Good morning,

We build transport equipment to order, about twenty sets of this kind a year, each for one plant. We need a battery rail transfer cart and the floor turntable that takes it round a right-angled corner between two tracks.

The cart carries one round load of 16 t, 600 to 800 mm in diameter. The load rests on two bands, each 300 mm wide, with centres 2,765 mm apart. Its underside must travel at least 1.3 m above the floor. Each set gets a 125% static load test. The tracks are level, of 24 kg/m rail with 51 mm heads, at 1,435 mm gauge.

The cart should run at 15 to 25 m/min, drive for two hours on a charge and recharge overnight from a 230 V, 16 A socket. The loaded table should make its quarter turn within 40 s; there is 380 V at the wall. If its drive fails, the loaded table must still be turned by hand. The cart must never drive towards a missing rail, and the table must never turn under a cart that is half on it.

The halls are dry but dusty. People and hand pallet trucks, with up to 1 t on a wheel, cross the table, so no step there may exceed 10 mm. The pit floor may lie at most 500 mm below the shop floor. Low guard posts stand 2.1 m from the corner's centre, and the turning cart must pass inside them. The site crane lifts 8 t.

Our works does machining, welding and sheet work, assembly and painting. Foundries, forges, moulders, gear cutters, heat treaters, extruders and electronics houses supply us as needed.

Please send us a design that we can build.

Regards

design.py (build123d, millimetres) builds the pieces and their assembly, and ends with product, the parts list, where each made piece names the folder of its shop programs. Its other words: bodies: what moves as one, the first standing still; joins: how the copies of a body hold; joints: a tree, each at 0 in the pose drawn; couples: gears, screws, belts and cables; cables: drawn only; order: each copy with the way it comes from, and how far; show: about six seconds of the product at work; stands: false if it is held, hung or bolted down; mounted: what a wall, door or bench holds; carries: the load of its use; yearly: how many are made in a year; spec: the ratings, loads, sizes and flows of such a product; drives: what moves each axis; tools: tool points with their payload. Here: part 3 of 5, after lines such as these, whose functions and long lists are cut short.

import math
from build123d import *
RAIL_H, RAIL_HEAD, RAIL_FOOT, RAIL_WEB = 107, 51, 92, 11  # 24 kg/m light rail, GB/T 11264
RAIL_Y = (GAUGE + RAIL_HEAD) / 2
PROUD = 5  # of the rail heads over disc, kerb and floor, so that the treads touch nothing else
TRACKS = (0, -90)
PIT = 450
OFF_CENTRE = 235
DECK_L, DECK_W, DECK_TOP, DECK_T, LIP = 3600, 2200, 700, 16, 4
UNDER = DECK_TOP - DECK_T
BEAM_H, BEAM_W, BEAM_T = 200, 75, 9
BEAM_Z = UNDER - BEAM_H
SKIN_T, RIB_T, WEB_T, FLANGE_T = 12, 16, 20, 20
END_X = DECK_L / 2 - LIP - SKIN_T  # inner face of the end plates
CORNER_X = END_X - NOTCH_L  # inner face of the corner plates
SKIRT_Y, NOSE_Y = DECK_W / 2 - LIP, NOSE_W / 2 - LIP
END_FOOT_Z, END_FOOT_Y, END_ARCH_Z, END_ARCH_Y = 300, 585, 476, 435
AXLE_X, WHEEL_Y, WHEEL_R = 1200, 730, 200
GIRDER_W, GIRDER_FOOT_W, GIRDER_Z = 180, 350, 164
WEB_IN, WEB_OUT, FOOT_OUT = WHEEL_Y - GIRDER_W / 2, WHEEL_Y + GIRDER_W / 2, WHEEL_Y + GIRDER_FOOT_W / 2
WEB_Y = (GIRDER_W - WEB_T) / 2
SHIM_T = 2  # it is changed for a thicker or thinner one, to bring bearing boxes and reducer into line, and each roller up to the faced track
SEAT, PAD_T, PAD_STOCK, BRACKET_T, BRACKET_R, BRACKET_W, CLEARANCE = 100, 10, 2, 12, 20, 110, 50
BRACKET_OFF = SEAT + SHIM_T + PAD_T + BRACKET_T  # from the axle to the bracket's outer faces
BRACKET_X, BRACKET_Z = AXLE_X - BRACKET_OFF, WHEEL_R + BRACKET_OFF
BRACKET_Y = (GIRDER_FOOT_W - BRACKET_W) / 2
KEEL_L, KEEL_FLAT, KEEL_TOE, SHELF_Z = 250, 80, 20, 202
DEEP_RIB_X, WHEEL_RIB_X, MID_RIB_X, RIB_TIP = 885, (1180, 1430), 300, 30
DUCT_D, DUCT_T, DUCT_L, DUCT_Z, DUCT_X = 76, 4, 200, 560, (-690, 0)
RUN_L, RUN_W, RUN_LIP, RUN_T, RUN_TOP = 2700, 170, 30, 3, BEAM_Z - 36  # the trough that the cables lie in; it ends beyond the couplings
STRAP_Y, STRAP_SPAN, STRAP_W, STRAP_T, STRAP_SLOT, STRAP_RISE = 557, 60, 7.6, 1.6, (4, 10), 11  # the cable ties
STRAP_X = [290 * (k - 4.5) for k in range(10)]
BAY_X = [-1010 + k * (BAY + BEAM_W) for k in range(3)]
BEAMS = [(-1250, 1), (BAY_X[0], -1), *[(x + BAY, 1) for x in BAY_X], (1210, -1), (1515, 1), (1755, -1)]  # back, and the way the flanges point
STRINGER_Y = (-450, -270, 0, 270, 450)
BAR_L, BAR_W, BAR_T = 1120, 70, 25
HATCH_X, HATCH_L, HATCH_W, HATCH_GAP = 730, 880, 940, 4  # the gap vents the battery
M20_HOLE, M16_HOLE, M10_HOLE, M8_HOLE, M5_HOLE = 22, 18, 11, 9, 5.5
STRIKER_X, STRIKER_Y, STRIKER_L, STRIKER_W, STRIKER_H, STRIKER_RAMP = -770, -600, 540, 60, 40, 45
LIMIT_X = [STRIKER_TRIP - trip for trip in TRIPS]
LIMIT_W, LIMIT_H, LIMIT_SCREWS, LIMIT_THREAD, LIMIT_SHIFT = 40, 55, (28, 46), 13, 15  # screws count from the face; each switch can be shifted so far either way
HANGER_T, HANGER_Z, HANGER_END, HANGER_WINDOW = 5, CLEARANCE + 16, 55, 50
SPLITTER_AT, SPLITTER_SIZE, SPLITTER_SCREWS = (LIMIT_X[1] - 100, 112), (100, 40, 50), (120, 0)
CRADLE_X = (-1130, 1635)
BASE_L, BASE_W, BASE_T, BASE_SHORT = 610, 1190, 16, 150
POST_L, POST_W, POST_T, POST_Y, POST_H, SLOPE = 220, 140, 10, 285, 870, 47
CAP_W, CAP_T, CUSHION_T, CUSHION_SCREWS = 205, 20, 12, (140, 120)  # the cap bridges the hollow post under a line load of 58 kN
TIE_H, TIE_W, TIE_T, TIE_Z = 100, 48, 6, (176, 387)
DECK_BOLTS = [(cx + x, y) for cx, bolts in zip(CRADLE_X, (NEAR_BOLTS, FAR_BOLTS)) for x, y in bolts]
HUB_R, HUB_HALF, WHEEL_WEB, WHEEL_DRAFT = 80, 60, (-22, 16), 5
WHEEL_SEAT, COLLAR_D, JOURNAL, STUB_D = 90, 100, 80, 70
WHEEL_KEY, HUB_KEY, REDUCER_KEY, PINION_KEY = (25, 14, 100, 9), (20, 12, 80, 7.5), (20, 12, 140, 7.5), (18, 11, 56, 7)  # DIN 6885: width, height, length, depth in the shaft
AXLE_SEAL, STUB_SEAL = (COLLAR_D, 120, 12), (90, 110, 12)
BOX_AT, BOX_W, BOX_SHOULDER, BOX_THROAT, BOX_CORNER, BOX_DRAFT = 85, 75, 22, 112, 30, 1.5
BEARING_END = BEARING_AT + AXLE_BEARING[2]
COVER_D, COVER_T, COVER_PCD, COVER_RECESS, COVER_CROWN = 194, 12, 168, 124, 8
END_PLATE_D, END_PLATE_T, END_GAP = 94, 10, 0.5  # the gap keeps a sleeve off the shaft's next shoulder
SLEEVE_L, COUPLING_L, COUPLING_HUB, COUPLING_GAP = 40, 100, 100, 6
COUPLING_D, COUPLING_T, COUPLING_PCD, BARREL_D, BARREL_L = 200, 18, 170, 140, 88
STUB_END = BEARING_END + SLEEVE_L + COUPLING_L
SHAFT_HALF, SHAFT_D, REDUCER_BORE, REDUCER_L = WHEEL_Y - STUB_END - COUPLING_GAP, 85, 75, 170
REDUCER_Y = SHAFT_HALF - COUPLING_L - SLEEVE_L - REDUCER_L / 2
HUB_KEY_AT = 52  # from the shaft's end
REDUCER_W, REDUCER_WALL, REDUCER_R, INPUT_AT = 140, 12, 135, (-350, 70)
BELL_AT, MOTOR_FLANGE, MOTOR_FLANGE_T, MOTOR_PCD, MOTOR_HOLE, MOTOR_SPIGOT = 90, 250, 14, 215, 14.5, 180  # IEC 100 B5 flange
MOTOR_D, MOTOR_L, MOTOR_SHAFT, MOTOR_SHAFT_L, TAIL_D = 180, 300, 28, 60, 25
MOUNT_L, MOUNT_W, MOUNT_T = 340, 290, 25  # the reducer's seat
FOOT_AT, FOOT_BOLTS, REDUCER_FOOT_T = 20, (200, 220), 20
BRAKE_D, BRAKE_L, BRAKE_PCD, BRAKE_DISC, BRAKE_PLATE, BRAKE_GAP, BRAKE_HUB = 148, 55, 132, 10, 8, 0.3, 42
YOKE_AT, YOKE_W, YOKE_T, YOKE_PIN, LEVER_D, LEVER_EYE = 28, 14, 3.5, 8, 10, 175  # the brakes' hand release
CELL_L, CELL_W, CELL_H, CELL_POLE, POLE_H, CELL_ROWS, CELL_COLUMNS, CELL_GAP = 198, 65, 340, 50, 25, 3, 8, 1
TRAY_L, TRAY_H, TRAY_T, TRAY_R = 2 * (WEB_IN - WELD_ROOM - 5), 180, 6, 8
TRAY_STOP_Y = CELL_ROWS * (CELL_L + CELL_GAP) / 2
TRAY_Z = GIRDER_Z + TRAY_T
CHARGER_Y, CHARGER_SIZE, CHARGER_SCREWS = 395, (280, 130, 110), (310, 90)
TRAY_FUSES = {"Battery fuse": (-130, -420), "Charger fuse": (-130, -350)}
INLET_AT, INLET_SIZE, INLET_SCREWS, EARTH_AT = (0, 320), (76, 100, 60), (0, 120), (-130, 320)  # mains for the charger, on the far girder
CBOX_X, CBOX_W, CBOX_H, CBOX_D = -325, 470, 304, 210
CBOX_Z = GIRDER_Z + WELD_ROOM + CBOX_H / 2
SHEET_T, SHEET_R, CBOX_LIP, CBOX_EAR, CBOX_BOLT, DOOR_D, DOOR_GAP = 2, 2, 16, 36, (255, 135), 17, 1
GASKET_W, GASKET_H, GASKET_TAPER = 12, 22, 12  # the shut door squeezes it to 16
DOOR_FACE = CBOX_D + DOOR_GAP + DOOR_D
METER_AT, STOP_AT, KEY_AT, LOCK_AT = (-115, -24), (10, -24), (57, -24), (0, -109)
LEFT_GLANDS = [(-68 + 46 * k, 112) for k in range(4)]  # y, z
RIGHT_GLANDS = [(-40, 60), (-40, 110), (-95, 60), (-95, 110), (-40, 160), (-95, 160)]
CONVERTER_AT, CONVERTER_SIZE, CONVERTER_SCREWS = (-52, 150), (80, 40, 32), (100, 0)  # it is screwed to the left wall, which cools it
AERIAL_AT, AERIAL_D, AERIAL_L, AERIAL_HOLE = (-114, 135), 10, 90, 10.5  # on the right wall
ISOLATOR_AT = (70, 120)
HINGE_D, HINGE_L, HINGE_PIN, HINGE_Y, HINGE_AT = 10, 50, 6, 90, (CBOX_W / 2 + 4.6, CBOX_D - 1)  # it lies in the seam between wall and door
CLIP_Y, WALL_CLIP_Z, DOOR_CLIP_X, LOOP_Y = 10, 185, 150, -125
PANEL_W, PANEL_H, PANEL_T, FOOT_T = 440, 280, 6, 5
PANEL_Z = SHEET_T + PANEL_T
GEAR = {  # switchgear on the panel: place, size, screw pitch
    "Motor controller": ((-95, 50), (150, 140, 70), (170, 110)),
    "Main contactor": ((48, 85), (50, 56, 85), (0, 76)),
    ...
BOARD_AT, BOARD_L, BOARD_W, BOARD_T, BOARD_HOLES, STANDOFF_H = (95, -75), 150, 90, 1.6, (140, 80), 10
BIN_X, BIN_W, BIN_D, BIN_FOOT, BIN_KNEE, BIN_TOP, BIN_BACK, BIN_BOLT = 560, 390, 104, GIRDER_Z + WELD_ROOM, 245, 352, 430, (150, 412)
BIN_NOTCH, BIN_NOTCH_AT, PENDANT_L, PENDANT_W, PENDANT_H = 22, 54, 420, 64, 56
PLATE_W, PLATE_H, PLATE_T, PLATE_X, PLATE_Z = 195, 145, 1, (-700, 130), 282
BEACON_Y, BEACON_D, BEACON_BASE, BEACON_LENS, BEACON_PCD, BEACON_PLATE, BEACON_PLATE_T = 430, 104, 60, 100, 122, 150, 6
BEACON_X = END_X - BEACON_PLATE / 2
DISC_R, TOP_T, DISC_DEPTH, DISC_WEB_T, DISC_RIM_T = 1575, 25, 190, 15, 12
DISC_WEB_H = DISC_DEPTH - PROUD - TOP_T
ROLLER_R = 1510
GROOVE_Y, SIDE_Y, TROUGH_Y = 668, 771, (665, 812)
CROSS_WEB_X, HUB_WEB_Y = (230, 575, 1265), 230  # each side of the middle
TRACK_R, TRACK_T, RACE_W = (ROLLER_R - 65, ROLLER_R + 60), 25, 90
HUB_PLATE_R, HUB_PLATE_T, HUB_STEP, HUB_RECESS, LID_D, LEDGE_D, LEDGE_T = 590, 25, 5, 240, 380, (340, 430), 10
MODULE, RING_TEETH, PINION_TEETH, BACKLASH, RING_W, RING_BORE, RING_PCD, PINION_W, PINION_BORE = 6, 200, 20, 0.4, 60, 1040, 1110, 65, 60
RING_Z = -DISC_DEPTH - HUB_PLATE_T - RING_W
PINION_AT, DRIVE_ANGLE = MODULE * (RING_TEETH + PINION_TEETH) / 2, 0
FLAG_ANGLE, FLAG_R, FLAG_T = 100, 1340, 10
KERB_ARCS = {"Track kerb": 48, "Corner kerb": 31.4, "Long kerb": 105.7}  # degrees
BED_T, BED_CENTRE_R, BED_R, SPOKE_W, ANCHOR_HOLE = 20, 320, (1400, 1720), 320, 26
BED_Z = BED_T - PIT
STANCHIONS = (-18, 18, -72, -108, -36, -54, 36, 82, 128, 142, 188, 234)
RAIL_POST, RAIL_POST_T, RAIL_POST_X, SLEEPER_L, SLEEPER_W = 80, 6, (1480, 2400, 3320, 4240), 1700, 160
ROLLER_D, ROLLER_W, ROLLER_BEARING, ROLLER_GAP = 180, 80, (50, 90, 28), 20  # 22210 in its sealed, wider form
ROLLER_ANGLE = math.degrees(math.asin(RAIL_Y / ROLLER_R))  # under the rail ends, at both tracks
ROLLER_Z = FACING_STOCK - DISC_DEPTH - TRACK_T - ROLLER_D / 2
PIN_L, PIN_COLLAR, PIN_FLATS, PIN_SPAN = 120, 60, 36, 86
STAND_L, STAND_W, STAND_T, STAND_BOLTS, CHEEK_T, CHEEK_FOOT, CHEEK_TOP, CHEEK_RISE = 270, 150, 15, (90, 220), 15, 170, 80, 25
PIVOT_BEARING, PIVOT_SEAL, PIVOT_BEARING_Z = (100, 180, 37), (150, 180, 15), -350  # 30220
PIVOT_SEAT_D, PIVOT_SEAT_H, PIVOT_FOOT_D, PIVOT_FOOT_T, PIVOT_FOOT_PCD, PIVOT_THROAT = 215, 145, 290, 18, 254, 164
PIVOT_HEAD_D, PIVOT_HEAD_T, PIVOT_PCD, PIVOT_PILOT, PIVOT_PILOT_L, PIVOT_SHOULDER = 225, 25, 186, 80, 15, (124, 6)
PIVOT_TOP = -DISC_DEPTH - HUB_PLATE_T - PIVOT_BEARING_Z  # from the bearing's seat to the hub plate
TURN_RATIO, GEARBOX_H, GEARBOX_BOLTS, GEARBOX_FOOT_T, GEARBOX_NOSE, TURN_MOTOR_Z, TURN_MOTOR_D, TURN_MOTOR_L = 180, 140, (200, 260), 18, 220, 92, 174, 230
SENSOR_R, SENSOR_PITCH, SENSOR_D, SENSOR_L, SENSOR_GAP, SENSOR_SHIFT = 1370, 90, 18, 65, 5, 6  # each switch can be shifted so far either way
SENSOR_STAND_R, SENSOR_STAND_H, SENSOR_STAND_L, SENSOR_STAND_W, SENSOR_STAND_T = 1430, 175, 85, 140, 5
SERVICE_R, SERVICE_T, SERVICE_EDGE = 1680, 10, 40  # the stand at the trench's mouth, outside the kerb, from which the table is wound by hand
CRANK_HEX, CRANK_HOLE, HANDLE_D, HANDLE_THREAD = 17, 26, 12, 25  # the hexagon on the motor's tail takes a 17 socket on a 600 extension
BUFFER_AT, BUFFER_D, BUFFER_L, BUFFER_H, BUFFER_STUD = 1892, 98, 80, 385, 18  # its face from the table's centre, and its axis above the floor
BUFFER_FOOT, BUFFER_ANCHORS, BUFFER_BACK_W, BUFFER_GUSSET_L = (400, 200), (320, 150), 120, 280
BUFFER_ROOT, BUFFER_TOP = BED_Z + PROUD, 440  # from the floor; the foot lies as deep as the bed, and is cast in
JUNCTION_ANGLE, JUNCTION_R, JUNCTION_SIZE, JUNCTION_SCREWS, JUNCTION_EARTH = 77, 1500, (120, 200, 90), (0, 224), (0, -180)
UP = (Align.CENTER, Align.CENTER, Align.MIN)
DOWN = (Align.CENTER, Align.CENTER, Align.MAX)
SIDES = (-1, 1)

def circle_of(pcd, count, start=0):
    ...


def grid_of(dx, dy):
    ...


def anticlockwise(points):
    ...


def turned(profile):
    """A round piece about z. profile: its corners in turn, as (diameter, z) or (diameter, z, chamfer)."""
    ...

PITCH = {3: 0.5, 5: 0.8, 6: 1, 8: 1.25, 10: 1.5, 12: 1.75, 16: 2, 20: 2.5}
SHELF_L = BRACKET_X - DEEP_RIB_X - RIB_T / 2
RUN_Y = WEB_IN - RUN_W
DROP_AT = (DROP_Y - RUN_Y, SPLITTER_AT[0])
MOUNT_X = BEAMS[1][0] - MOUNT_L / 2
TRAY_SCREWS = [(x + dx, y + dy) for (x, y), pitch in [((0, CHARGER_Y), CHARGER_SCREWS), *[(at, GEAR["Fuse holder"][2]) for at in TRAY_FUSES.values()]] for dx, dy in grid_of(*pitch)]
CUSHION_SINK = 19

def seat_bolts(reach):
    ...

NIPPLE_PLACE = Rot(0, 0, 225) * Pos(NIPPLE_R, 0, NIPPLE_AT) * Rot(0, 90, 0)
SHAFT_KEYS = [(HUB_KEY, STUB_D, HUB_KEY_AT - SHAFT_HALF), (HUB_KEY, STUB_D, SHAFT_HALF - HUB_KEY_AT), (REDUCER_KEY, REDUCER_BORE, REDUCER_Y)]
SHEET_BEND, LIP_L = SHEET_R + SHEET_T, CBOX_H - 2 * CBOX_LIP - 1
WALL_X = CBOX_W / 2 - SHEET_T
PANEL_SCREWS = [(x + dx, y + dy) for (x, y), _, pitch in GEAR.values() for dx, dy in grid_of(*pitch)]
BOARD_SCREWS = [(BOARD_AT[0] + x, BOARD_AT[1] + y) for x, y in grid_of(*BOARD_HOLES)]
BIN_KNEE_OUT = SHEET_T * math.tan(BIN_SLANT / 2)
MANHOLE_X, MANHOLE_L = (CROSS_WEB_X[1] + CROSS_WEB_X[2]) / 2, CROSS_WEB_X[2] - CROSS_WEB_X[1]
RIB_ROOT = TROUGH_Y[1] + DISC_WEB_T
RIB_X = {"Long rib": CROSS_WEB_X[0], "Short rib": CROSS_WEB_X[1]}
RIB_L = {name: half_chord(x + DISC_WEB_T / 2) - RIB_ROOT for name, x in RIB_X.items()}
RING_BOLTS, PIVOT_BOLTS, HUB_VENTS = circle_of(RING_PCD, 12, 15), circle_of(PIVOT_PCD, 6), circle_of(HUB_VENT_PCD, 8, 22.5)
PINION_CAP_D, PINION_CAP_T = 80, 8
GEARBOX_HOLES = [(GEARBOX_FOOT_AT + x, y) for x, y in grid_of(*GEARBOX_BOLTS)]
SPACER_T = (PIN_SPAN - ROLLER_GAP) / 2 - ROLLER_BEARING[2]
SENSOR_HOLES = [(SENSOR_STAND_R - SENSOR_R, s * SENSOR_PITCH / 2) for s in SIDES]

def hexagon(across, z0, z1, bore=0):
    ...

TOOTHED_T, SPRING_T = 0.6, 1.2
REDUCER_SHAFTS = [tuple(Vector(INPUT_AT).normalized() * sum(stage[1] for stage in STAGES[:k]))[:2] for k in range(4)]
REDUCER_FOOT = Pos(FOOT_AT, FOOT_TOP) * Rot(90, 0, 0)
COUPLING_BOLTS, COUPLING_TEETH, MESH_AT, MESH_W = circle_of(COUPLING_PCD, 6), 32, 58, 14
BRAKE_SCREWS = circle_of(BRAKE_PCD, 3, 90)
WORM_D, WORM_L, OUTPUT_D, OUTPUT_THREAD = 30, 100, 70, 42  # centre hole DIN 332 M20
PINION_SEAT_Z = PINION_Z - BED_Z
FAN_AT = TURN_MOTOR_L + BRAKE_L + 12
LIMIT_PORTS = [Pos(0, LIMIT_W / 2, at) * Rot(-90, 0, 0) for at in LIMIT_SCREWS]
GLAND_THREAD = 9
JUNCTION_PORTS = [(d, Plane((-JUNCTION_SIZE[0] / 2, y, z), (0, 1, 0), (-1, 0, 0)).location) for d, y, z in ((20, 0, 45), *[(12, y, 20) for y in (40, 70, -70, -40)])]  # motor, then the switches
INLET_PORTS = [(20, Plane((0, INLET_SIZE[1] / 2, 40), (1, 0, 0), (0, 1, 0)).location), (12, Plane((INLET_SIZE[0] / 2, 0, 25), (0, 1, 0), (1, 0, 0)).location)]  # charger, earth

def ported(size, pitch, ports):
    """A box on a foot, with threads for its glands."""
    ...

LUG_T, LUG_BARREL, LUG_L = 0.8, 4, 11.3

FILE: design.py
def make_junction_box():
    with BuildPart() as box:
        add(ported(JUNCTION_SIZE, JUNCTION_SCREWS, JUNCTION_PORTS))
        with Locations(Pos(JUNCTION_SIZE[0] / 2, 0, 45) * Rot(0, 90, 0)):
            add(turned([(0, 0), (52, 0), (52, 6), (42, 6), (42, 30), (34, 30), (34, 12), (0, 12)]))  # keyed socket for the cabinet's cable
    return box.part


def panel_body(d, behind, front, bore=0):
    """A fitting that goes through a panel from the front, which is z = 0. front: its outline above the panel."""
    return turned([(bore, -behind), (d, -behind), (d, 0), *front, (bore, front[-1][1])])


def panel_block(d, size, reach):
    """What is screwed on behind the panel: a ring nut, with the contact block if size gives one."""
    with BuildPart() as block:
        with Locations((0, 0, -SHEET_T)):
            Cylinder(d / 2 + 4, 6, align=DOWN)
            if size:
                with Locations((0, 0, -6)):
                    Box(*size, align=DOWN)
            Cylinder(d / 2, reach, align=DOWN, mode=Mode.SUBTRACT)
    return block.part


CONTACT_BLOCK, ISOLATOR_BLOCK = (30, 38, 39), (56, 70, 44)


def make_stop_button():
    return panel_body(22, 14, [(29.5, 0), (29.5, 11), (20, 11), (20, 20), (40, 20), (40, 30), (34, 36), (18, 39)])


def make_contact_block():
    return panel_block(22, CONTACT_BLOCK, 14)


def make_key_switch():
    with BuildPart() as switch:
        add(panel_body(22, 14, [(30, 0), (30, 9, 2), (19, 9), (19, 12)]))
        with Locations(Pos(0, 0, 24) * Rot(0, 90, 0)):
            Cylinder(13, 2.5)  # the key's bow
    return switch.part


def make_isolator():
    with BuildPart() as isolator:
        add(panel_body(22, 14, [(58, 0), (58, 8, 2), (36, 8), (36, 18)]))
        with Locations((0, 0, 18)):
            Box(14, 56, 18, align=UP)
    return isolator.part


def make_isolator_block():
    return panel_block(22, ISOLATOR_BLOCK, 14)


METER_DEEP = 45


def make_meter():
    return panel_body(52, METER_DEEP, [(64, 0), (64, 7, 2), (50, 7), (48, 4)])


def make_meter_ring():
    return panel_block(52, None, 6)


def make_gland(d, across, bore, height):
    with BuildPart() as gland:
        add(panel_body(d, GLAND_THREAD, [(across - 2, 0), (across - 2, height, across / 8)], bore))
        add(hexagon(across, 0, 0.23 * height, bore))
        add(hexagon(across, 0.38 * height, 0.73 * height, bore))
    return gland.part


AERIAL_THREAD = 12


def make_aerial():
    return panel_body(AERIAL_D, AERIAL_THREAD, [(18, 0), (18, 10, 1), (12, 14), (10, AERIAL_L - 2), (6, AERIAL_L)])


def make_aerial_nut():
    return hexagon(14, -SHEET_T - 3, -SHEET_T, AERIAL_D)


def make_door_gasket():
    """A frame of wedge section, at its free height. It is stuck into the door, and bears on the lips of the box"""
    with BuildPart() as gasket:
        for inset, taper, mode in ((0, GASKET_TAPER, Mode.ADD), (GASKET_W, -GASKET_TAPER, Mode.SUBTRACT)):
            edge = 2 * (SHEET_BEND + inset)
            with BuildSketch():
                Rectangle(CBOX_W - edge, CBOX_H - edge)
            with BuildSketch(Plane.XY.offset(GASKET_H)):
                lean = 2 * GASKET_H * math.tan(math.radians(taper))
                Rectangle(CBOX_W - edge - lean, CBOX_H - edge - lean)
            loft(mode=mode)
    return gasket.part


def make_duct_bush():
    bore = DUCT_D - 2 * DUCT_T
    return turned([(bore - 5, -15), (bore - 0.6, -15, 1), (bore - 0.6, 0), (DUCT_D + 2, 0), (DUCT_D + 2, 4, 1.5), (bore - 5, 4, 2)])


def make_gland_nut():
    return hexagon(26, -SHEET_T - 5, -SHEET_T, 20)


CAM_FACE, CAM_T, CAM_L, CAM_RAMP = CBOX_D - SHEET_T - DOOR_FACE, 2, 38, 3  # it bears on the back of the box's lower lip
CAM_Z = CAM_FACE - CAM_T


def make_lock_barrel():
    with BuildPart() as barrel:
        Cylinder(19 / 2, -CAM_FACE - 0.1, align=DOWN)
        Box(19, 16, 40, mode=Mode.INTERSECT)
        add(turned([(0, 0), (23, 0), (23, 2.5, 1), (0, 2.5)]))
        Hole(13.1 / 2)
    return barrel.part


def make_lock_nut():
    return hexagon(22, -SHEET_T - 3, -SHEET_T, 19)


def make_lock_plug():
    with BuildPart() as plug:
        add(turned([(0, CAM_FACE), (13, CAM_FACE), (13, 2.5), (15, 2.5), (15, 4), (0, 4)]))
        with Locations((0, 0, 4)):
            Box(22, 3, 14, align=UP)  # wing grip
        with Locations((0, 0, CAM_FACE)):
            Box(7, 7, CAM_T, align=DOWN)
        with Locations((0, 0, CAM_Z)):
            Cylinder(5 / 2, 12, align=UP, mode=Mode.SUBTRACT)
    return plug.part


def make_lock_cam():
    """The leading side of its tip is bent back as a ramp, which draws the door on to its gasket."""
    ramp = [(8, CAM_FACE), (-2, CAM_FACE), (-14, CAM_FACE - CAM_RAMP)]
    with BuildPart() as cam:
        with BuildSketch(Plane.XY.offset(CAM_Z)):
            Circle(8)
            Rectangle(CAM_L / 2, 16, align=(Align.MIN, Align.CENTER))
            Rectangle(7, 7, mode=Mode.SUBTRACT)
        extrude(amount=CAM_T)
        with BuildSketch(Plane.YZ.offset(CAM_L / 2)):
            Polygon(*anticlockwise([*ramp, *[(y, z - CAM_T) for y, z in reversed(ramp)]]), align=None)
        extrude(amount=CAM_L / 2 - 1)
    return cam.part


def make_hinge_pin_half():
    half = HINGE_L / 2
    return turned([(0, -half), (4, -half), (HINGE_D, 6 - half), (HINGE_D, 0), (HINGE_PIN, 0), (HINGE_PIN, 16, 0.5), (0, 16)])


def make_hinge_socket_half():
    half = HINGE_L / 2
    return turned([(HINGE_PIN + 0.1, 0), (HINGE_D, 0), (HINGE_D, half - 6), (4, half), (0, half), (0, 17), (HINGE_PIN + 0.1, 17)])


def make_pendant():
    """It lies on its back along x, the lead at +x."""
    with BuildPart() as pendant:
        Box(PENDANT_L, PENDANT_W, PENDANT_H, align=UP)
        fillet(pendant.edges().filter_by(Axis.X), 10)
        with Locations(Pos(PENDANT_L / 2, 0, PENDANT_H / 2) * Rot(0, 90, 0)):
            Cone(16, 8, 30, align=UP)
        with Locations(*[(x, 0, PENDANT_H) for x in (-130, -70, -10)]):
            Cylinder(13, 6, align=UP)
    return pendant.part


def make_pendant_stop():
    return turned([(0, 0), (24, 0), (24, 8), (42, 8), (42, 16), (34, 22), (0, 24)])


LENS_THREAD = 96


def make_beacon_base():
    """It hangs from z = 0."""
    with BuildPart() as base:
        add(turned([(0, 0), (BEACON_PCD + 16, 0), (BEACON_PCD + 16, -FOOT_T), (BEACON_D + 2, -FOOT_T), (BEACON_D + 2, -BEACON_BASE), (LENS_THREAD, -BEACON_BASE), (LENS_THREAD, 10 - BEACON_BASE), (0, 10 - BEACON_BASE)]))
        with Locations(*circle_of(BEACON_PCD, 3)):
            Hole(M5_HOLE / 2)
    return base.part


def make_beacon_lens():
    with BuildPart() as lens:
        with Locations((0, 0, -BEACON_BASE)):
            Cone(BEACON_D / 2 - 4, BEACON_D / 2, BEACON_LENS, align=DOWN)
            Cylinder(LENS_THREAD / 2, 8, align=UP)
        fillet(lens.edges().sort_by(Axis.Z)[0], 30)
    return lens.part


def make_sensor():
    """Its face is z = 0."""
    return turned([(0, 0), (SENSOR_D, 0, 0.5), (SENSOR_D, -SENSOR_L), (9, -SENSOR_L), (7, -SENSOR_L - 8), (0, -SENSOR_L - 8)])


def make_sensor_nut():
    return hexagon(24, 0, 4, SENSOR_D)


# ================================================================ where the copies stand
X, Y, Z = Vector(1, 0, 0), Vector(0, 1, 0), Vector(0, 0, 1)
TABLE = Pos(0, 0, PIT)
FLOOR = TABLE * Pos(0, 0, -PROUD)
CART = Pos(OFF_CENTRE, 0, PIT)
FLIP = Rot(180, 0, 0)


def frame(origin, x_dir, z_dir):
    return Plane(origin, x_dir, z_dir).location


def upright(x, y, z=0, angle=0):
    """For a plate on edge: its x lies at that angle in plan, its y points up."""
    return Pos(x, y, z) * Rot(0, 0, angle) * Rot(90, 0, 0)


def at_points(place, points, z=0):
    return [place * Pos(x, y, z) for x, y in points]


def key_place(key, d, z):
    return Pos(d / 2 - key[3], 0, z)


CORNERS = [(sx, sy) for sx in SIDES for sy in SIDES]  # the two driven wheels first
BY_GIRDER = [(sx, sy) for sy in SIDES for sx in SIDES]
WHEELS = [CART * frame((sx * AXLE_X, sy * WHEEL_Y, WHEEL_R), Z, Y * sy) for sx, sy in CORNERS]
BOXES = [CART * frame((sx * AXLE_X, sy * (WHEEL_Y + s * BOX_AT), WHEEL_R), X * -sx if sx == sy * s else Z, Y * (sy * s)) for sx, sy in CORNERS for s in (1, -1)]  # outer, inner
OPEN_BOXES = (1, 3)
BLIND_BOXES = [box for k, box in enumerate(BOXES) if k not in OPEN_BOXES]
CROSS = CART * frame((-AXLE_X, 0, WHEEL_R), Z, Y)
COUPLINGS = [wheel * Pos(0, 0, -STUB_END - COUPLING_GAP / 2) * turn for turn in (Pos(), FLIP) for wheel in WHEELS[:2]]  # on the axles, then on the cross shaft
SEATS = [(CART * Pos(sx * AXLE_X, sy * (WHEEL_Y + s * BRACKET_Y), WHEEL_R), out, along, Y * (sy * s)) for sx, sy in BY_GIRDER for s in (1, -1) for out, along in ((Z, X * sx), (X * -sx, -Z))]
HANGER_Y = STRIKER_Y + LIMIT_W / 2 + HANGER_T  # its inboard face
LIMITS = [CART * Pos(x, STRIKER_Y, CLEARANCE) for x in LIMIT_X]  # slow down, stop, final limit
SPLITTER = CART * upright(SPLITTER_AT[0], HANGER_Y, SPLITTER_AT[1], 180)
RUNS = [CART * frame((0, s * RUN_Y, RUN_TOP - RUN_T), Y * s, Z) for s in SIDES]
DROP = RUNS[0] * Pos(*DROP_AT) * FLIP
STRAPS = [(-1, x) for x in STRAP_X] + [(1, STRAP_X[k]) for k in (0, 5, 6)]  # the far trough holds only the leads of a beacon and of the mains
REDUCER = CART * upright(-AXLE_X, REDUCER_Y, WHEEL_R)
TRAVEL_MOTOR = REDUCER * Pos(*INPUT_AT, BELL_AT)
GEARBOX = TABLE * Rot(0, 0, DRIVE_ANGLE) * Pos(PINION_AT, 0, BED_Z)
PINION = GEARBOX * Rot(0, 0, 180 / PINION_TEETH)
TURN_MOTOR = GEARBOX * frame((GEARBOX_NOSE, 0, TURN_MOTOR_Z), -Z, X)
BRAKES = [TRAVEL_MOTOR * Pos(0, 0, MOTOR_L), TURN_MOTOR * Pos(0, 0, TURN_MOTOR_L)]
SERVICE = TABLE * Rot(0, 0, DRIVE_ANGLE) * upright(SERVICE_R, 0, BED_Z, 90)
HANDLE = SERVICE * Pos(-LEVER_EYE, TURN_MOTOR_Z, SERVICE_T / 2)
BUFFERS = [FLOOR * Rot(0, 0, a + 180) * Pos(BUFFER_AT, s * (WHEEL_Y - WEB_Y), 0) for a in TRACKS for s in SIDES]  # opposite each track, in line with the inner webs
CRADLES = [CART * Pos(x, 0, DECK_TOP) for x in CRADLE_X]
POSTS = [cradle * Rot(0, 0, a) * Pos(0, POST_Y, BASE_T) for cradle in CRADLES for a in (180, 0)]
SLOPES = [post * Pos(0, 0, POST_H) * Rot(SLOPE, 0, 0) for post in POSTS]
CBOX = CART * upright(CBOX_X, -WEB_OUT, CBOX_Z)
FRONT = CBOX * Pos(0, 0, DOOR_FACE)
LOCK = FRONT * Pos(*LOCK_AT) * Rot(0, 0, -90)
GLANDS = [CBOX * frame((s * CBOX_W / 2, y, z), Z, X * s) for s, wall in zip(SIDES, (LEFT_GLANDS, RIGHT_GLANDS)) for y, z in wall]
ISOLATOR = CBOX * frame((CBOX_W / 2, *ISOLATOR_AT), Z, X)
HINGES = [CBOX * frame((HINGE_AT[0], s * HINGE_Y, HINGE_AT[1]), X, Y) for s in SIDES]
AERIAL = CBOX * frame((CBOX_W / 2, *AERIAL_AT), Z, X)
CONVERTER = CBOX * frame((-WALL_X, *CONVERTER_AT), Y, X)
BOARD = CBOX * Pos(*BOARD_AT, PANEL_Z + STANDOFF_H)
BIN = CART * upright(BIN_X, -WEB_OUT)
PENDANT = CART * Pos(BIN_X, -WEB_OUT - BIN_NOTCH_AT, BIN_TOP - BIN_NOTCH)
BEACONS = [CART * Rot(0, 0, a) * Pos(-BEACON_X, BEACON_Y, END_ARCH_Z) for a in (0, 180)]
TRAY = CART * Pos(HATCH_X, 0, TRAY_Z)
CHARGER = TRAY * Pos(0, CHARGER_Y)
INLET = CART * upright(INLET_AT[0], WEB_OUT, INLET_AT[1], 180)
CELL_SPOTS = [((c - (CELL_COLUMNS - 1) / 2) * (CELL_W + CELL_GAP) * (-1) ** r, (r - (CELL_ROWS - 1) / 2) * (CELL_L + CELL_GAP)) for r in range(CELL_ROWS) for c in range(CELL_COLUMNS)]  # in series order
QUARTERS = (0, 90, 180, 270)
ROLLER_ANGLES = [q + a for q in QUARTERS for a in (ROLLER_ANGLE, 90 - ROLLER_ANGLE)]
STANDS = [TABLE * Rot(0, 0, a) * Pos(ROLLER_R, 0, BED_Z) for a in ROLLER_ANGLES]

ROLLERS = [stand * frame((0, 0, ROLLER_Z - BED_Z), -Z, X) for stand in STANDS]
SENSOR_STANDS = [TABLE * Rot(0, 0, FLAG_ANGLE + a) * Pos(SENSOR_STAND_R, 0, BED_Z + SENSOR_STAND_H) * Rot(0, 180, 0) for a in TRACKS]
SENSOR_RISE = -DISC_DEPTH - TRACK_T - SENSOR_GAP - BED_Z - SENSOR_STAND_H
SENSORS = [stand * Pos(x, y, -SENSOR_RISE) * FLIP for stand in SENSOR_STANDS for x, y in SENSOR_HOLES]
JUNCTION = TABLE * Rot(0, 0, JUNCTION_ANGLE) * Pos(JUNCTION_R, 0, BED_Z)
EARTH_SPOTS = [JUNCTION * Pos(*JUNCTION_EARTH) * Rot(0, 0, 90), CART * upright(EARTH_AT[0], WEB_OUT, EARTH_AT[1], 180) * Rot(0, 0, 180)]  # masked, so that the washer bites bare steel
EARTHS = [place * Pos(0, 0, TOOTHED_T) for place in EARTH_SPOTS]
PIVOT = TABLE * Pos(0, 0, PIVOT_BEARING_Z)
WEB_Z = DISC_WEB_H / 2 - DISC_DEPTH
HALVES = [TABLE * Rot(0, 0, a) for a in (180, 0)]
BED = TABLE * Pos(0, 0, BED_Z - BED_T / 2)
LONG_KERB_FROM = 45 - KERB_ARCS["Corner kerb"] / 2

AT = {
    # pit
    "Bed centre": [BED],
    "Bed spoke": [BED * Rot(0, 0, DRIVE_ANGLE + q) for q in QUARTERS],
    "Bed segment": [BED * Rot(0, 0, q) for q in QUARTERS],
    "Sleeper": [BED * Rot(0, 0, a) * Pos(x, 0) for a in TRACKS for x in RAIL_POST_X[1:]],
    "Rail post": [TABLE * Rot(0, 0, a) * Pos(x, s * RAIL_Y, BED_Z) for a in TRACKS for s in SIDES for x in RAIL_POST_X],
    "Right floor rail": [TABLE * Rot(0, 0, a) for a in TRACKS],
    "Left floor rail": [TABLE * Rot(0, 0, a) for a in TRACKS],
    "Stanchion": [TABLE * upright(0, 0, 0, a) for a in STANCHIONS],
    "Track kerb": [FLOOR * Rot(0, 0, a) for a in TRACKS],
    "Corner kerb": [FLOOR * Rot(0, 0, -45)],
    "Long kerb": [FLOOR * Rot(0, 0, LONG_KERB_FROM + f * KERB_ARCS["Long kerb"]) for f in (0.5, 1.5)],
    "Sensor stand": SENSOR_STANDS,
    "Service stand": [SERVICE],
    "Release handle": [HANDLE],
    "Handle nut": [HANDLE * Pos(0, 0, -SERVICE_T) * FLIP],
    "Buffer foot": [place * Pos(BUFFER_FOOT[0] / 2, 0, BUFFER_ROOT - BED_T / 2) for place in BUFFERS],
    "Buffer back": [place * upright(BUFFER_L + BED_T / 2, 0, 0, 90) for place in BUFFERS],
    "Buffer gusset": [place * upright(BUFFER_L + BED_T, 0) for place in BUFFERS],
    "Buffer": [place * frame((BUFFER_L, 0, BUFFER_H), Y, -X) for place in BUFFERS],
    "Position switch": SENSORS,
    "Switch nut": [sensor * Pos(0, 0, z) for sensor in SENSORS for z in (-SENSOR_RISE, -SENSOR_RISE - SENSOR_STAND_T - 4)],
    "Junction box": [JUNCTION],
    "Roller shim": [stand * Pos(0, 0, SHIM_T / 2) for stand in STANDS],
    "Roller foot": [stand * Pos(0, 0, SHIM_T + STAND_T / 2) for stand in STANDS],
    "Roller cheek": [stand * upright(s * (PIN_SPAN + 1 + CHEEK_T) / 2, 0, ROLLER_Z - BED_Z, 90) for stand in STANDS for s in SIDES],
    "Stand bolt": [p for stand in STANDS for p in at_points(stand, grid_of(*STAND_BOLTS), SHIM_T + STAND_T)],
    "Roller pin": ROLLERS,
    "Roller": ROLLERS,
    "Roller bearing outer ring": [roller * turn * Pos(0, 0, ROLLER_GAP / 2) for roller in ROLLERS for turn in (Pos(), FLIP)],
    "Roller spacer": [roller * turn * Pos(0, 0, (PIN_SPAN - SPACER_T) / 2) for roller in ROLLERS for turn in (Pos(), FLIP)],
    "Pivot seat": [TABLE * Pos(0, 0, BED_Z)],
    "Pivot bearing cup": [PIVOT],
    "Pivot bearing cone": [PIVOT],
    "Pivot seal": [TABLE * Pos(0, 0, BED_Z + PIVOT_SEAT_H - 2 - PIVOT_SEAL[2])],  # its lip points outward, to let old grease out
    "Centre shaft": [PIVOT],
    "Pivot nipple": [PIVOT * Pos(0, 0, PIVOT_TOP + PIVOT_PILOT_L)],
    "Bed bolt": at_points(TABLE, circle_of(PIVOT_FOOT_PCD, 6), BED_Z + PIVOT_FOOT_T) + at_points(GEARBOX, GEARBOX_HOLES, GEARBOX_FOOT_T),
    "Gearbox case": [GEARBOX],
    "Gearbox output": [PINION],
    "Turn motor case": [TURN_MOTOR],
    "Turn motor rotor": [TURN_MOTOR],
    "Motor fan": [TURN_MOTOR * Pos(0, 0, FAN_AT)],
    "Fan cowl": [TURN_MOTOR],
    "Pinion": [PINION * Pos(0, 0, PINION_SEAT_Z)],
    "Pinion cap": [PINION * Pos(0, 0, PINION_SEAT_Z + PINION_W + PINION_CAP_T / 2)],
    "Pinion bolt": [PINION * Pos(0, 0, PINION_SEAT_Z + PINION_W + PINION_CAP_T)],
    # disc
    "Middle top plate": [FLOOR * Pos(0, 0, -TOP_T / 2)],
    "Side top plate": [half * Pos(0, 0, -PROUD - TOP_T / 2) for half in HALVES],
    "Pivot lid": [FLOOR * Pos(0, 0, -TOP_T / 2)],
    "Drive hatch": [FLOOR * Pos(MANHOLE_X, 0, -TOP_T / 2)],
    "Lid ledge": [FLOOR * Pos(0, 0, -TOP_T - LEDGE_T / 2)],
    "Inner rail web": [half * upright(0, TROUGH_Y[0] - DISC_WEB_T / 2, WEB_Z) for half in HALVES],
    "Outer rail web": [half * upright(0, TROUGH_Y[1] + DISC_WEB_T / 2, WEB_Z) for half in HALVES],
    "Rail seat": [half * Pos(0, 0, -RAIL_H - TOP_T / 2) for half in HALVES],
    "Disc rail": HALVES,
    "Cross web": [TABLE * upright(x, 0, WEB_Z, 90) for x in sorted(s * x for x in CROSS_WEB_X for s in SIDES)],
    "Hub web": [TABLE * upright(0, s * HUB_WEB_Y, WEB_Z) for s in SIDES],
    **{name: [TABLE * upright(sx * x, sy * HUB_WEB_Y, WEB_Z) for sx, sy in CORNERS] for name, x in (("Short hub web", sum(CROSS_WEB_X[:2]) / 2), ("Long hub web", MANHOLE_X))},
    **{name: [half * upright(s * x, RIB_ROOT + RIB_L[name] / 2, WEB_Z, 90) for half in HALVES for s in SIDES] for name, x in RIB_X.items()},
    "End rim": [half * Pos(0, 0, -DISC_DEPTH) for half in HALVES],
    "Side rim": [half * Pos(0, 0, -DISC_DEPTH) * Rot(0, 0, 90) for half in HALVES],
    "Roller track": [TABLE * Pos(0, 0, -DISC_DEPTH - TRACK_T / 2) * Rot(0, 0, q) for q in QUARTERS],
    "Switch flag": [TABLE * Pos(0, 0, FLAG_T / 2 - DISC_DEPTH - TRACK_T) * Rot(0, 0, FLAG_ANGLE)],
    "Striker": [FLOOR * Pos(STRIKER_X, STRIKER_Y, STRIKER_H / 2)],
    "Hub plate": [TABLE * Pos(0, 0, -DISC_DEPTH - HUB_PLATE_T)],
    "Ring gear": [TABLE * Pos(0, 0, RING_Z)],
    "Ring bolt": [p * FLIP for p in at_points(TABLE, RING_BOLTS, RING_Z)],
    "Pivot bolt": at_points(TABLE, PIVOT_BOLTS, -DISC_DEPTH),
    # frame
    "Deck plate": [CART * Pos(0, 0, DECK_TOP - DECK_T / 2)],
    "Hatch": [CART * Pos(HATCH_X, 0, DECK_TOP - DECK_T / 2)],
    "Hatch eye": [CART * Pos(HATCH_X, 0, DECK_TOP) * Rot(0, 0, -45)],
    "Girder flange": [CART * Pos(0, s * WHEEL_Y, GIRDER_Z - FLANGE_T / 2) for s in SIDES],
    "Inner web": [CART * upright(0, s * (WHEEL_Y - WEB_Y)) for s in SIDES],
    "Box side web": [CART * upright(0, -WHEEL_Y - WEB_Y)],
    "Outer web": [CART * upright(0, WHEEL_Y + WEB_Y)],
    "Diaphragm": [CART * upright(sx * x, sy * WHEEL_Y, 0, 90) for sx, sy in BY_GIRDER for x in (MID_RIB_X, DEEP_RIB_X)],
    "Cable duct": [CART * upright(x, s * WHEEL_Y, DUCT_Z) for s in SIDES for x in DUCT_X],
    "Duct bush": [CART * upright(x, s * WHEEL_Y, DUCT_Z) * turn * Pos(0, 0, DUCT_L / 2) for s in SIDES for x in DUCT_X for turn in (Pos(), FLIP)],
    "Wheel bracket": [CART * frame((sx * BRACKET_X, sy * (WHEEL_Y + s * BRACKET_Y), BRACKET_Z), X * sx, -Z) for sx, sy in BY_GIRDER for s in (1, -1)],
    "Seat pad": [axle * frame(out * (SEAT + SHIM_T + PAD_T / 2), along, out) for axle, out, along, _ in SEATS],
    "Seat shim": [axle * frame(out * (SEAT + SHIM_T / 2), along, along.cross(away)) for axle, out, along, away in SEATS],
    "Keel gusset": [CART * upright(sx * BRACKET_X, sy * (WHEEL_Y + s * WEB_Y), 0, 90 + 90 * sx) for sx, sy in BY_GIRDER for s in (1, -1)],
    "Shelf": [CART * Pos(sx * (BRACKET_X - SHELF_L / 2), sy * (WEB_OUT + FOOT_OUT) / 2, SHELF_Z) for sx, sy in BY_GIRDER],
    "Deep outrigger": [CART * upright(sx * DEEP_RIB_X, 0, 0, 90 * sy) for sx, sy in BY_GIRDER],
    "Wheel outrigger": [CART * upright(sx * x, 0, 0, 90 * sy) for sx, sy in BY_GIRDER for x in WHEEL_RIB_X],
    "Middle outrigger": [CART * upright(sx * MID_RIB_X, 0, 0, 90 * sy) for sx, sy in BY_GIRDER],
    "Skirt": [CART * frame((0, s * SKIRT_Y, BEAM_Z + BEAM_H / 2), X, Y * -s) for s in SIDES],
    "Cross beam": [CART * frame((x, 0, BEAM_Z + BEAM_H / 2), Y, X * way) for x, way in BEAMS],
    "Stringer": [CART * upright(x, y) for x in BAY_X for y in STRINGER_Y],
    "Bolt bar": [CART * Pos(x, 0, UNDER - BAR_T / 2) for x in sorted({x for x, _ in DECK_BOLTS})],
    "Corner plate": [CART * upright(sx * (CORNER_X + SKIN_T / 2), 0, 0, 90 * sy) for sx, sy in BY_GIRDER],
    "Notch plate": [CART * upright(0, sy * (NOSE_Y - SKIN_T / 2), 0, 90 - 90 * sx) for sx, sy in BY_GIRDER],
    "End plate": [CART * upright(s * (END_X + SKIN_T / 2), 0, 0, 90) for s in SIDES],
    "Reducer seat": [CART * Pos(MOUNT_X, REDUCER_Y, BEAM_Z - MOUNT_T / 2)],
    "Switch hanger": [CART * upright(0, HANGER_Y - HANGER_T / 2)],
    "Beacon plate": [beacon * Pos(0, 0, BEACON_PLATE_T / 2) for beacon in BEACONS],
    "Battery tray": [TRAY * Pos(0, 0, -TRAY_T)],
    "Cable shelf": RUNS,
    "Tray stop": [TRAY * upright(0, s * (TRAY_STOP_Y + TRAY_T / 2)) for s in SIDES],
    "Rating plate": [CART * upright(x, -WEB_OUT - PLATE_T / 2, PLATE_Z) for x in PLATE_X],
    # cradles
    "Long cradle base": [CRADLES[0] * Pos(0, 0, BASE_T / 2)],
    "Short cradle base": [CRADLES[1] * Pos(0, 0, BASE_T / 2)],
    "Post": POSTS,
    "Post cap": [slope * Pos(0, 0, CAP_T / 2) for slope in SLOPES],
    "Pad": [slope * Pos(0, 0, CAP_T + CUSHION_T / 2) for slope in SLOPES],
    "Pad screw": [p for slope in SLOPES for p in at_points(slope, grid_of(*CUSHION_SCREWS), CAP_T + CUSHION_T - (CUSHION_SINK - 17.92) / 2)],
    "End gusset": [cradle * upright(sx * POST_L / 2, sy * POST_Y + s * (POST_W - RIB_T) / 2, BASE_T, 90 - 90 * sx) for cradle, faces in zip(CRADLES, (SIDES, (-1,))) for sy in SIDES for sx in faces for s in SIDES],
    "Side gusset": [post * upright(s * (POST_L - RIB_T) / 2, POST_W / 2, 0, 90) for post in POSTS for s in SIDES],
    "Tie": [cradle * frame((s * POST_L / 2, 0, z), Y, X * -s) for cradle in CRADLES for z in TIE_Z for s in SIDES],
    "Cradle bolt": at_points(CART, DECK_BOLTS, DECK_TOP + BASE_T),
    # wheelsets and travel drive
    "Wheel": WHEELS,
    "Driven axle": WHEELS[:2],
    "Idle axle": WHEELS[2:],
    "Wheel key": [wheel * key_place(WHEEL_KEY, WHEEL_SEAT, 0) for wheel in WHEELS],
    "Wheel spacer": [wheel * Pos(0, 0, HUB_HALF) for wheel in WHEELS],
    "Bearing box": BOXES,
    "Axle seal": [box * Pos(0, 0, 1 + AXLE_SEAL[2]) * FLIP for box in BOXES],  # its lip points outward, to let old grease out
    "Axle bearing outer ring": [box * Pos(0, 0, BOX_SHOULDER) for box in BOXES],
    "Axle end plate": [box * Pos(0, 0, BEARING_END - BOX_AT + END_PLATE_T / 2) for box in BLIND_BOXES],
    "Axle end bolt": [box * Pos(0, 0, BEARING_END - BOX_AT + END_PLATE_T) for box in BLIND_BOXES],
    "Blind cover": [box * Pos(0, 0, BOX_W) for box in BLIND_BOXES],
    "Seal cover": [BOXES[k] * Pos(0, 0, BOX_W) for k in OPEN_BOXES],
    "Stub seal": [BOXES[k] * Pos(0, 0, BOX_W + STUB_SEAL[2] - 0.5) * FLIP for k in OPEN_BOXES],
    "Cover bolt": [p for box in BOXES for p in at_points(box, circle_of(COVER_PCD, 4), BOX_W + COVER_T)],
    "Box nipple": [box * NIPPLE_PLACE for box in BOXES],
    "Seat bolt": [box * bolt for box in BOXES for bolt in seat_bolts(BRACKET_OFF)],
    "Seal sleeve": [*[wheel * Pos(0, 0, -BEARING_END - SLEEVE_L) for wheel in WHEELS[:2]], CROSS * Pos(0, 0, REDUCER_Y + REDUCER_L / 2)],
    "Coupling hub": COUPLINGS,
    "Coupling sleeve": COUPLINGS,
    "Coupling key": [*[wheel * key_place(HUB_KEY, STUB_D, HUB_KEY_AT - STUB_END) for wheel in WHEELS[:2]], *[CROSS * key_place(*key) for key in SHAFT_KEYS[:2]]],
    "Coupling bolt": [p for half in COUPLINGS[2:] for p in at_points(half, COUPLING_BOLTS, COUPLING_T)],
    "Coupling nut": [p for half in COUPLINGS[:2] for p in at_points(half, COUPLING_BOLTS, COUPLING_T)],
    "Cross shaft": [CROSS],
    "Reducer key": [CROSS * key_place(*SHAFT_KEYS[2])],
    "Reducer case": [REDUCER],
    "Reducer output": [REDUCER * Rot(0, 0, 90)],
    "Slow layshaft": [REDUCER * Pos(*REDUCER_SHAFTS[1])],
    "Fast layshaft": [REDUCER * Pos(*REDUCER_SHAFTS[2])],
    "Reducer input": [REDUCER * Pos(*INPUT_AT)],
    "Travel motor case": [TRAVEL_MOTOR],
    "Travel motor armature": [TRAVEL_MOTOR],
    "Motor nameplate": [TRAVEL_MOTOR],
    "Motor bolt": at_points(TRAVEL_MOTOR, circle_of(MOTOR_PCD, 4, 45), MOTOR_FLANGE_T),
    "Reducer shim": [REDUCER * REDUCER_FOOT * Pos(0, 0, -SHIM_T / 2)],
    "Reducer bolt": at_points(REDUCER * REDUCER_FOOT, grid_of(*FOOT_BOLTS), REDUCER_FOOT_T),
    "Brake body": BRAKES,
    "Brake plate": BRAKES,
    "Brake disc": BRAKES,
    "Release lever": [BRAKES[0], BRAKES[1] * Rot(0, 0, 180)],
    "Brake screw": [p for brake in BRAKES for p in at_points(brake, BRAKE_SCREWS, BRAKE_L)],
    # electrics of the cart
    "Cell": at_points(TRAY, CELL_SPOTS),
    "Charger": [CHARGER],
    **{name: [TRAY * Pos(*at)] for name, at in TRAY_FUSES.items()},
    "Mains inlet": [INLET],
    **{name: [box * port for box, ports in ((JUNCTION, JUNCTION_PORTS), (INLET, INLET_PORTS)) for size, port in ports if size == d] for name, d in (("Mains gland", 20), ("Small gland", 12))},
    "Toothed washer": EARTH_SPOTS,
    "Earth lug": EARTHS,
    "Spring washer": [lug * Pos(0, 0, LUG_T) for lug in EARTHS],
    "Earth screw": [lug * Pos(0, 0, LUG_T + SPRING_T) for lug in EARTHS],
    "Travel switch": LIMITS,
    "Switch screw": [limit * port * Pos(0, 0, HANGER_T) for limit in LIMITS for port in LIMIT_PORTS],
    "Switch splitter": [SPLITTER],
    "Cable strap": [CART * Pos(x, s * STRAP_Y, RUN_TOP - RUN_T) * Rot(0, 0, 90) for s, x in STRAPS],
    "Box shell": [CBOX * Rot(0, 0, 90)],
    "Left wall": [CBOX * frame((-WALL_X, 0, 0), Z, -X)],
    "Right wall": [CBOX * frame((WALL_X, 0, 0), Z, X)],
    "Door": [FRONT * Rot(0, 180, 0)],
    "Door gasket": [FRONT * Rot(0, 180, 0) * Pos(0, 0, SHEET_T)],
    "Hinge pin half": HINGES,
    "Hinge socket half": HINGES,
    "Door clip": [CBOX * frame((WALL_X, CLIP_Y, WALL_CLIP_Z), -Z, -X), FRONT * frame((DOOR_CLIP_X, CLIP_Y, -SHEET_T), -X, -Z)],
    "Switchgear panel": [CBOX * Pos(0, 0, PANEL_Z - PANEL_T / 2)],
    **{name: [CBOX * Pos(*place, PANEL_Z)] for name, (place, _, _) in GEAR.items()},
    "Gear screw": at_points(CBOX, PANEL_SCREWS, PANEL_Z + FOOT_T),
    "Foot screw": [*at_points(JUNCTION, grid_of(*JUNCTION_SCREWS), FOOT_T), *at_points(TRAY, TRAY_SCREWS, FOOT_T), *at_points(INLET, grid_of(*INLET_SCREWS), FOOT_T),
                   *[p * FLIP for b in BEACONS for p in at_points(b, circle_of(BEACON_PCD, 3), -FOOT_T)], *at_points(SPLITTER, grid_of(*SPLITTER_SCREWS), FOOT_T)],
    "Converter": [CONVERTER],
    "Wall screw": [p * FLIP for p in at_points(CONVERTER, grid_of(*CONVERTER_SCREWS), -SHEET_T)],
    "Wall nut": at_points(CONVERTER, grid_of(*CONVERTER_SCREWS), FOOT_T),
    "Aerial": [AERIAL],
    "Aerial nut": [AERIAL],
    "Standoff": at_points(CBOX, BOARD_SCREWS, PANEL_Z),
    "Relay board": [BOARD],
    "Board screw": at_points(BOARD, grid_of(*BOARD_HOLES), BOARD_T),
    "Gland": [*GLANDS, DROP],
    "Gland nut": [*GLANDS, DROP * Pos(0, 0, SHEET_T - RUN_T)],
    "Isolator": [ISOLATOR],
    "Isolator block": [ISOLATOR],
    "Discharge meter": [FRONT * Pos(*METER_AT)],
    "Meter ring": [FRONT * Pos(*METER_AT)],
    "Stop button": [FRONT * Pos(*STOP_AT)],
    "Stop contacts": [FRONT * Pos(*STOP_AT)],
    "Key switch": [FRONT * Pos(*KEY_AT)],
    "Key contacts": [FRONT * Pos(*KEY_AT)],
    **{name: [LOCK] for name in ("Lock barrel", "Lock nut", "Lock plug", "Lock cam")},
    "Cam screw": [LOCK * Pos(0, 0, CAM_Z) * FLIP],
    "Box bolt": at_points(CBOX, grid_of(2 * CBOX_BOLT[0], 2 * CBOX_BOLT[1]), SHEET_T) + at_points(BIN, [(s * BIN_BOLT[0], BIN_BOLT[1]) for s in SIDES], SHEET_T),
    "Bin back": [BIN],
    "Bin front": [BIN * frame((0, BIN_KNEE - BIN_KNEE_OUT, BIN_D), Y, -Z)],
    "Pendant": [PENDANT],
    "Pendant stop": [PENDANT * Pos(110, 0, PENDANT_H)],
    "Beacon base": BEACONS,
    "Beacon lens": BEACONS,
}
AT["Roller bearing inner ring"] = AT["Roller bearing outer ring"]
AT["Axle bearing inner ring"] = AT["Axle bearing outer ring"]


def placed(name, piece):
    return [place * piece for place in AT[name]]


# ================================================================ what is made, and what is bought
YELLOW, BLUE, OCHRE, CREAM, TEAL, BLACK, GREY = "#d9a013 paint", "#1b8fd0 paint", "#d9b476 paint", "#cfc796 paint", "#2a8a8c paint", "#3a3536 paint", "#55575a paint"
S235, S355, C45, ALLOY, DC01 = "mild steel S235", "structural steel S355", "steel C45", "alloy steel 42CrMo4", "steel DC01"
MADE = [
    (S235, GREY, ["Bed centre", "Bed spoke", "Bed segment", "Sleeper", "Rail post", "Stanchion", "Sensor stand", "Service stand", "Roller foot", "Roller cheek", "Pivot seat"]),
    (S235, YELLOW, ["Track kerb", "Corner kerb", "Long kerb", "Buffer foot", "Buffer back", "Buffer gusset"]),
    (S235, OCHRE, ["Middle top plate", "Side top plate", "Pivot lid", "Drive hatch", "Lid ledge", "Inner rail web", "Outer rail web", "Rail seat", "Cross web", "Hub web", "Short hub web", "Long hub web",
                   "Long rib", "Short rib", "End rim", "Side rim", "Switch flag", "Striker", "Hub plate"]),
    (S355, OCHRE, ["Roller track"]),
    (S355, YELLOW, ["Girder flange", "Inner web", "Box side web", "Outer web"]),
    (S235, YELLOW, ["Deck plate", "Hatch", "Diaphragm", "Cable duct", "Wheel bracket", "Seat pad", "Keel gusset", "Shelf", "Deep outrigger", "Wheel outrigger", "Middle outrigger", "Skirt", "Cross beam", "Stringer",
                    "Bolt bar", "Corner plate", "Notch plate", "End plate", "Reducer seat", "Switch hanger", "Beacon plate", "Battery tray", "Cable shelf", "Tray stop"]),
    (S235, BLUE, ["Long cradle base", "Short cradle base", "Post", "End gusset", "Side gusset", "Tie"]),
    (S355, BLUE, ["Post cap"]),
    (S235, BLACK, ["Blind cover", "Seal cover"]),
    (S235, "blackened steel", ["Axle end plate", "Pinion cap", "Roller shim", "Reducer shim", "Seat shim", "Roller spacer"]),
    (C45, "steel", ["Ring gear", "Roller pin", "Roller", "Centre shaft", "Driven axle", "Idle axle", "Wheel spacer", "Seal sleeve", "Cross shaft"]),
    (ALLOY, "steel", ["Pinion", "Wheel"]),
    ("cast steel", BLACK, ["Bearing box"]),
    (DC01, CREAM, ["Box shell", "Left wall", "Right wall", "Door"]),
    (S235, CREAM, ["Switchgear panel"]),
    (DC01, TEAL, ["Bin back", "Bin front"]),
    ("acetal (POM)", "#262628 plastic", ["Pad"]),
    ("aluminium 5052-H32", "aluminium", ["Rating plate"]),
    ("FR4", "green", ["Relay board"]),
]
# Screws in tapped holes go in with medium thread locker; the two earth screws go in dry, and are locked by a toothed and a spring washer
STANDARD = {
    "Stand bolt": "ISO4017 M16x35", "Bed bolt": "ISO4017 M16x35", "Pinion bolt": "ISO4017 M20x35", "Ring bolt": "ISO4017 M16x80", "Pivot bolt": "ISO4017 M16x45", "Cradle bolt": "ISO4017 M20x55",
    "Axle end bolt": "ISO4017 M16x35", "Cover bolt": "ISO4017 M10x25", "Seat bolt": "ISO4017 M20x45", "Coupling bolt": "ISO4017 M12x55", "Coupling nut": "ISO7040 M12", "Motor bolt": "ISO4017 M12x30",
    "Reducer bolt": "ISO4017 M16x45", "Box bolt": "ISO4017 M8x16", "Brake screw": "ISO4762 M6x65", "Gear screw": "ISO4762 M5x10", "Foot screw": "ISO4762 M5x10",
    "Earth screw": "ISO4762 M5x12", "Wall screw": "ISO7380 M5x16", "Switch screw": "ISO7380 M5x16", "Wall nut": "ISO7040 M5", "Cam screw": "ISO4762 M5x10", "Board screw": "ISO4762 M3x6", "Pad screw": "ISO10642 M8x25",
    "Handle nut": "ISO4032 M12",
}


def thread(male, d, z0, z1, pitch=None, at=(0, 0)):
    return {"male": male, "d": d, "pitch": pitch or PITCH[d], "from": [*at, z0], "to": [*at, z1]}


def port_threads(ports):
    return [{"male": False, "d": d, "pitch": 1.5, "from": list(port.position), "to": list((port * Pos(0, 0, -GLAND_THREAD - 3)).position)} for d, port in ports]


def unit(name, material, finish, grams=None, threads=None):
    return {"bought": name, "material": material, "finish": finish, **({"grams": grams} if grams else {}), **({"threads": threads} if threads else {})}


LIGHT_RAIL, RAIL_RUST, MOTOR_GREY, PLASTIC = "light rail 24 kg/m GB/T 11264, cut to length and bevelled", "#9a7b78 paint", "#39424d paint", "black plastic"
TRAVEL_REDUCER = "three-stage helical reducer 90:1, 3000 N m, hollow output 75, foot-mounted split case"
GEAR_COUPLING = "crowned gear coupling 3550 N m, both halves flexible, bore 70, greased"  # it takes 2 of offset, 1 degree, and 3 either way along the shaft
DC_MOTOR = "DC traction motor 48 V 2.2 kW 1500 rpm, IEC 100 B5"
GEARMOTOR = "gear motor 380 V 1.5 kW 1400 rpm with helical-worm gearbox 180:1, output 60 with two keys"
SPRING_BRAKE = "spring-applied brake 32 N m with torque adjuster and hand release, 24 V 40 W"  # set to 23 N m on the cart (2070 at the reducer's output) and 8 on the table (14400 at the ring)
ROLLER_UNIT, AXLE_UNIT, PIVOT_UNIT = "sealed spherical roller bearing BS2-2210-2RS C3, 50 x 90 x 28", "spherical roller bearing 22216", "taper roller bearing 30220"
CAM_LOCK, HINGE = "cam lock 19 x 20 with wing grip", "weld-on hinge 10 x 50"
NUT_BACK = -SHEET_T - 6
BOUGHT = {
    **{name: unit(LIGHT_RAIL, "steel", RAIL_RUST) for name in ("Right floor rail", "Left floor rail", "Disc rail")},
    "Position switch": unit("inductive proximity switch M18, 8 mm, 24 V", "brass", "nickel", 90, [thread(True, SENSOR_D, 0, -SENSOR_L, 1)]),
    "Switch nut": unit("thin nut M18 x 1", "brass", "nickel", 8, [thread(False, SENSOR_D, 0, 4, 1)]),
    "Junction box": unit("junction box IP65 with 16-pole keyed socket", "aluminium", "light grey paint", 1500, port_threads(JUNCTION_PORTS)),
    "Roller bearing outer ring": unit(ROLLER_UNIT, "bearing steel", "steel", 280),
    "Roller bearing inner ring": unit(ROLLER_UNIT, "bearing steel", "steel", 420),
    "Axle bearing outer ring": unit(AXLE_UNIT, "bearing steel", "steel", 800),
    "Axle bearing inner ring": unit(AXLE_UNIT, "bearing steel", "steel", 1300),
    "Pivot bearing cup": unit(PIVOT_UNIT, "bearing steel", "steel", 1300),
    "Pivot bearing cone": unit(PIVOT_UNIT, "bearing steel", "steel", 2400),
    **{name: unit("shaft seal DIN 3760 {} x {} x {}".format(*size), "rubber NBR", "black rubber") for name, size in (("Pivot seal", PIVOT_SEAL), ("Axle seal", AXLE_SEAL), ("Stub seal", STUB_SEAL))},
    "Pivot nipple": unit("grease nipple DIN 71412 A M10 x 1", "steel", "zinc steel", 7, [thread(True, 10, 0, -5.5, 1)]),
    "Box nipple": unit("grease nipple DIN 71412 A M6", "steel", "zinc steel", 3, [thread(True, 6, 0, -5.5)]),
    **{name: unit("parallel key DIN 6885 A {} x {} x {}".format(*key), "steel", "steel") for name, key in (("Wheel key", WHEEL_KEY), ("Coupling key", HUB_KEY), ("Reducer key", REDUCER_KEY))},

    "Hatch eye": unit("eye bolt DIN 580 M10", "steel", "zinc steel", 110, [thread(True, 10, 0, -17)]),
    "Gearbox case": unit(GEARMOTOR, "cast iron", MOTOR_GREY, 30000),
    "Gearbox output": unit(GEARMOTOR, "steel", "steel", 11000, [thread(False, 20, PINION_SEAT_Z + PINION_W, PINION_SEAT_Z + PINION_W - OUTPUT_THREAD)]),
    "Turn motor case": unit(GEARMOTOR, "aluminium", MOTOR_GREY, 12000, [thread(False, 6, TURN_MOTOR_L, TURN_MOTOR_L - 13, at=p) for p in BRAKE_SCREWS]),
    "Turn motor rotor": unit(GEARMOTOR, "steel", "steel", 6500),
    "Motor fan": unit("cooling fan for an IEC 90 motor", "PP", PLASTIC, 70),
    "Fan cowl": unit("fan cowl for an IEC 90 brake motor", "steel", MOTOR_GREY, 900),
    "Reducer case": unit(TRAVEL_REDUCER, "cast iron", "#3d5f8f paint", 96000, [thread(False, 12, BELL_AT, BELL_AT - 20, at=(INPUT_AT[0] + x, INPUT_AT[1] + y)) for x, y in circle_of(MOTOR_PCD, 4, 45)]),
    **{name: unit(TRAVEL_REDUCER, "steel", "steel") for name in ("Reducer output", "Slow layshaft", "Fast layshaft", "Reducer input")},
    "Travel motor case": unit(DC_MOTOR, "steel", BLACK, 33000, [thread(False, 6, MOTOR_L, MOTOR_L - 16, at=p) for p in BRAKE_SCREWS]),
    "Travel motor armature": unit(DC_MOTOR, "steel", "copper", 14000),
    "Motor nameplate": unit(DC_MOTOR, "aluminium", "aluminium"),
    **{name: unit(GEAR_COUPLING, "steel", "blackened steel") for name in ("Coupling hub", "Coupling sleeve")},
    "Brake body": unit(SPRING_BRAKE, "steel", "zinc steel", 3600),
    "Brake plate": unit(SPRING_BRAKE, "steel", "zinc steel", 900),
    "Brake disc": unit(SPRING_BRAKE, "steel", "dark grey paint", 500),
    "Release lever": unit(SPRING_BRAKE, "steel", "zinc steel", 200),
    "Release handle": unit("pull handle with 3 mm steel wire and bulkhead M12", "steel", "#c0281e plastic", 150, [thread(True, HANDLE_D, 0, -HANDLE_THREAD)]),
    "Buffer": unit("elastomer buffer 98 x 80 with M16 stud, 0.9 kJ in 40 of travel", "rubber NBR", "black rubber", 750, [thread(True, 16, 0, -BUFFER_STUD)]),
    "Cell": unit("valve-regulated lead-acid traction cell 2 V 180 Ah, 198 x 65 x 340", "PP", "#34363a plastic", 12000),
    "Charger": unit("battery charger 48 V 25 A, fused and earthed mains side, with drive-inhibit contact", "aluminium", "aluminium", 5000),
    "Battery fuse": unit("fuse holder with ANL fuse 130 A", "PA6", PLASTIC, 150),
    "Charger fuse": unit("fuse holder with ANL fuse 40 A", "PA6", PLASTIC, 150),
    "Mains inlet": unit("wall inlet IEC 60309 230 V 16 A, 2 poles and earth", "PA6", "light grey plastic", 220, port_threads(INLET_PORTS)),
    "Earth lug": unit("bare crimp ring terminal M5, 1.5-2.5 mm2", "copper", "tin", 1),
    "Toothed washer": unit("serrated lock washer M5, DIN 6798 A, 5.3 x 10 x 0.6", "steel", "zinc steel"),
    "Spring washer": unit("spring lock washer M5, DIN 127 B, 5.1 x 9.2 x 1.2", "steel", "zinc steel"),
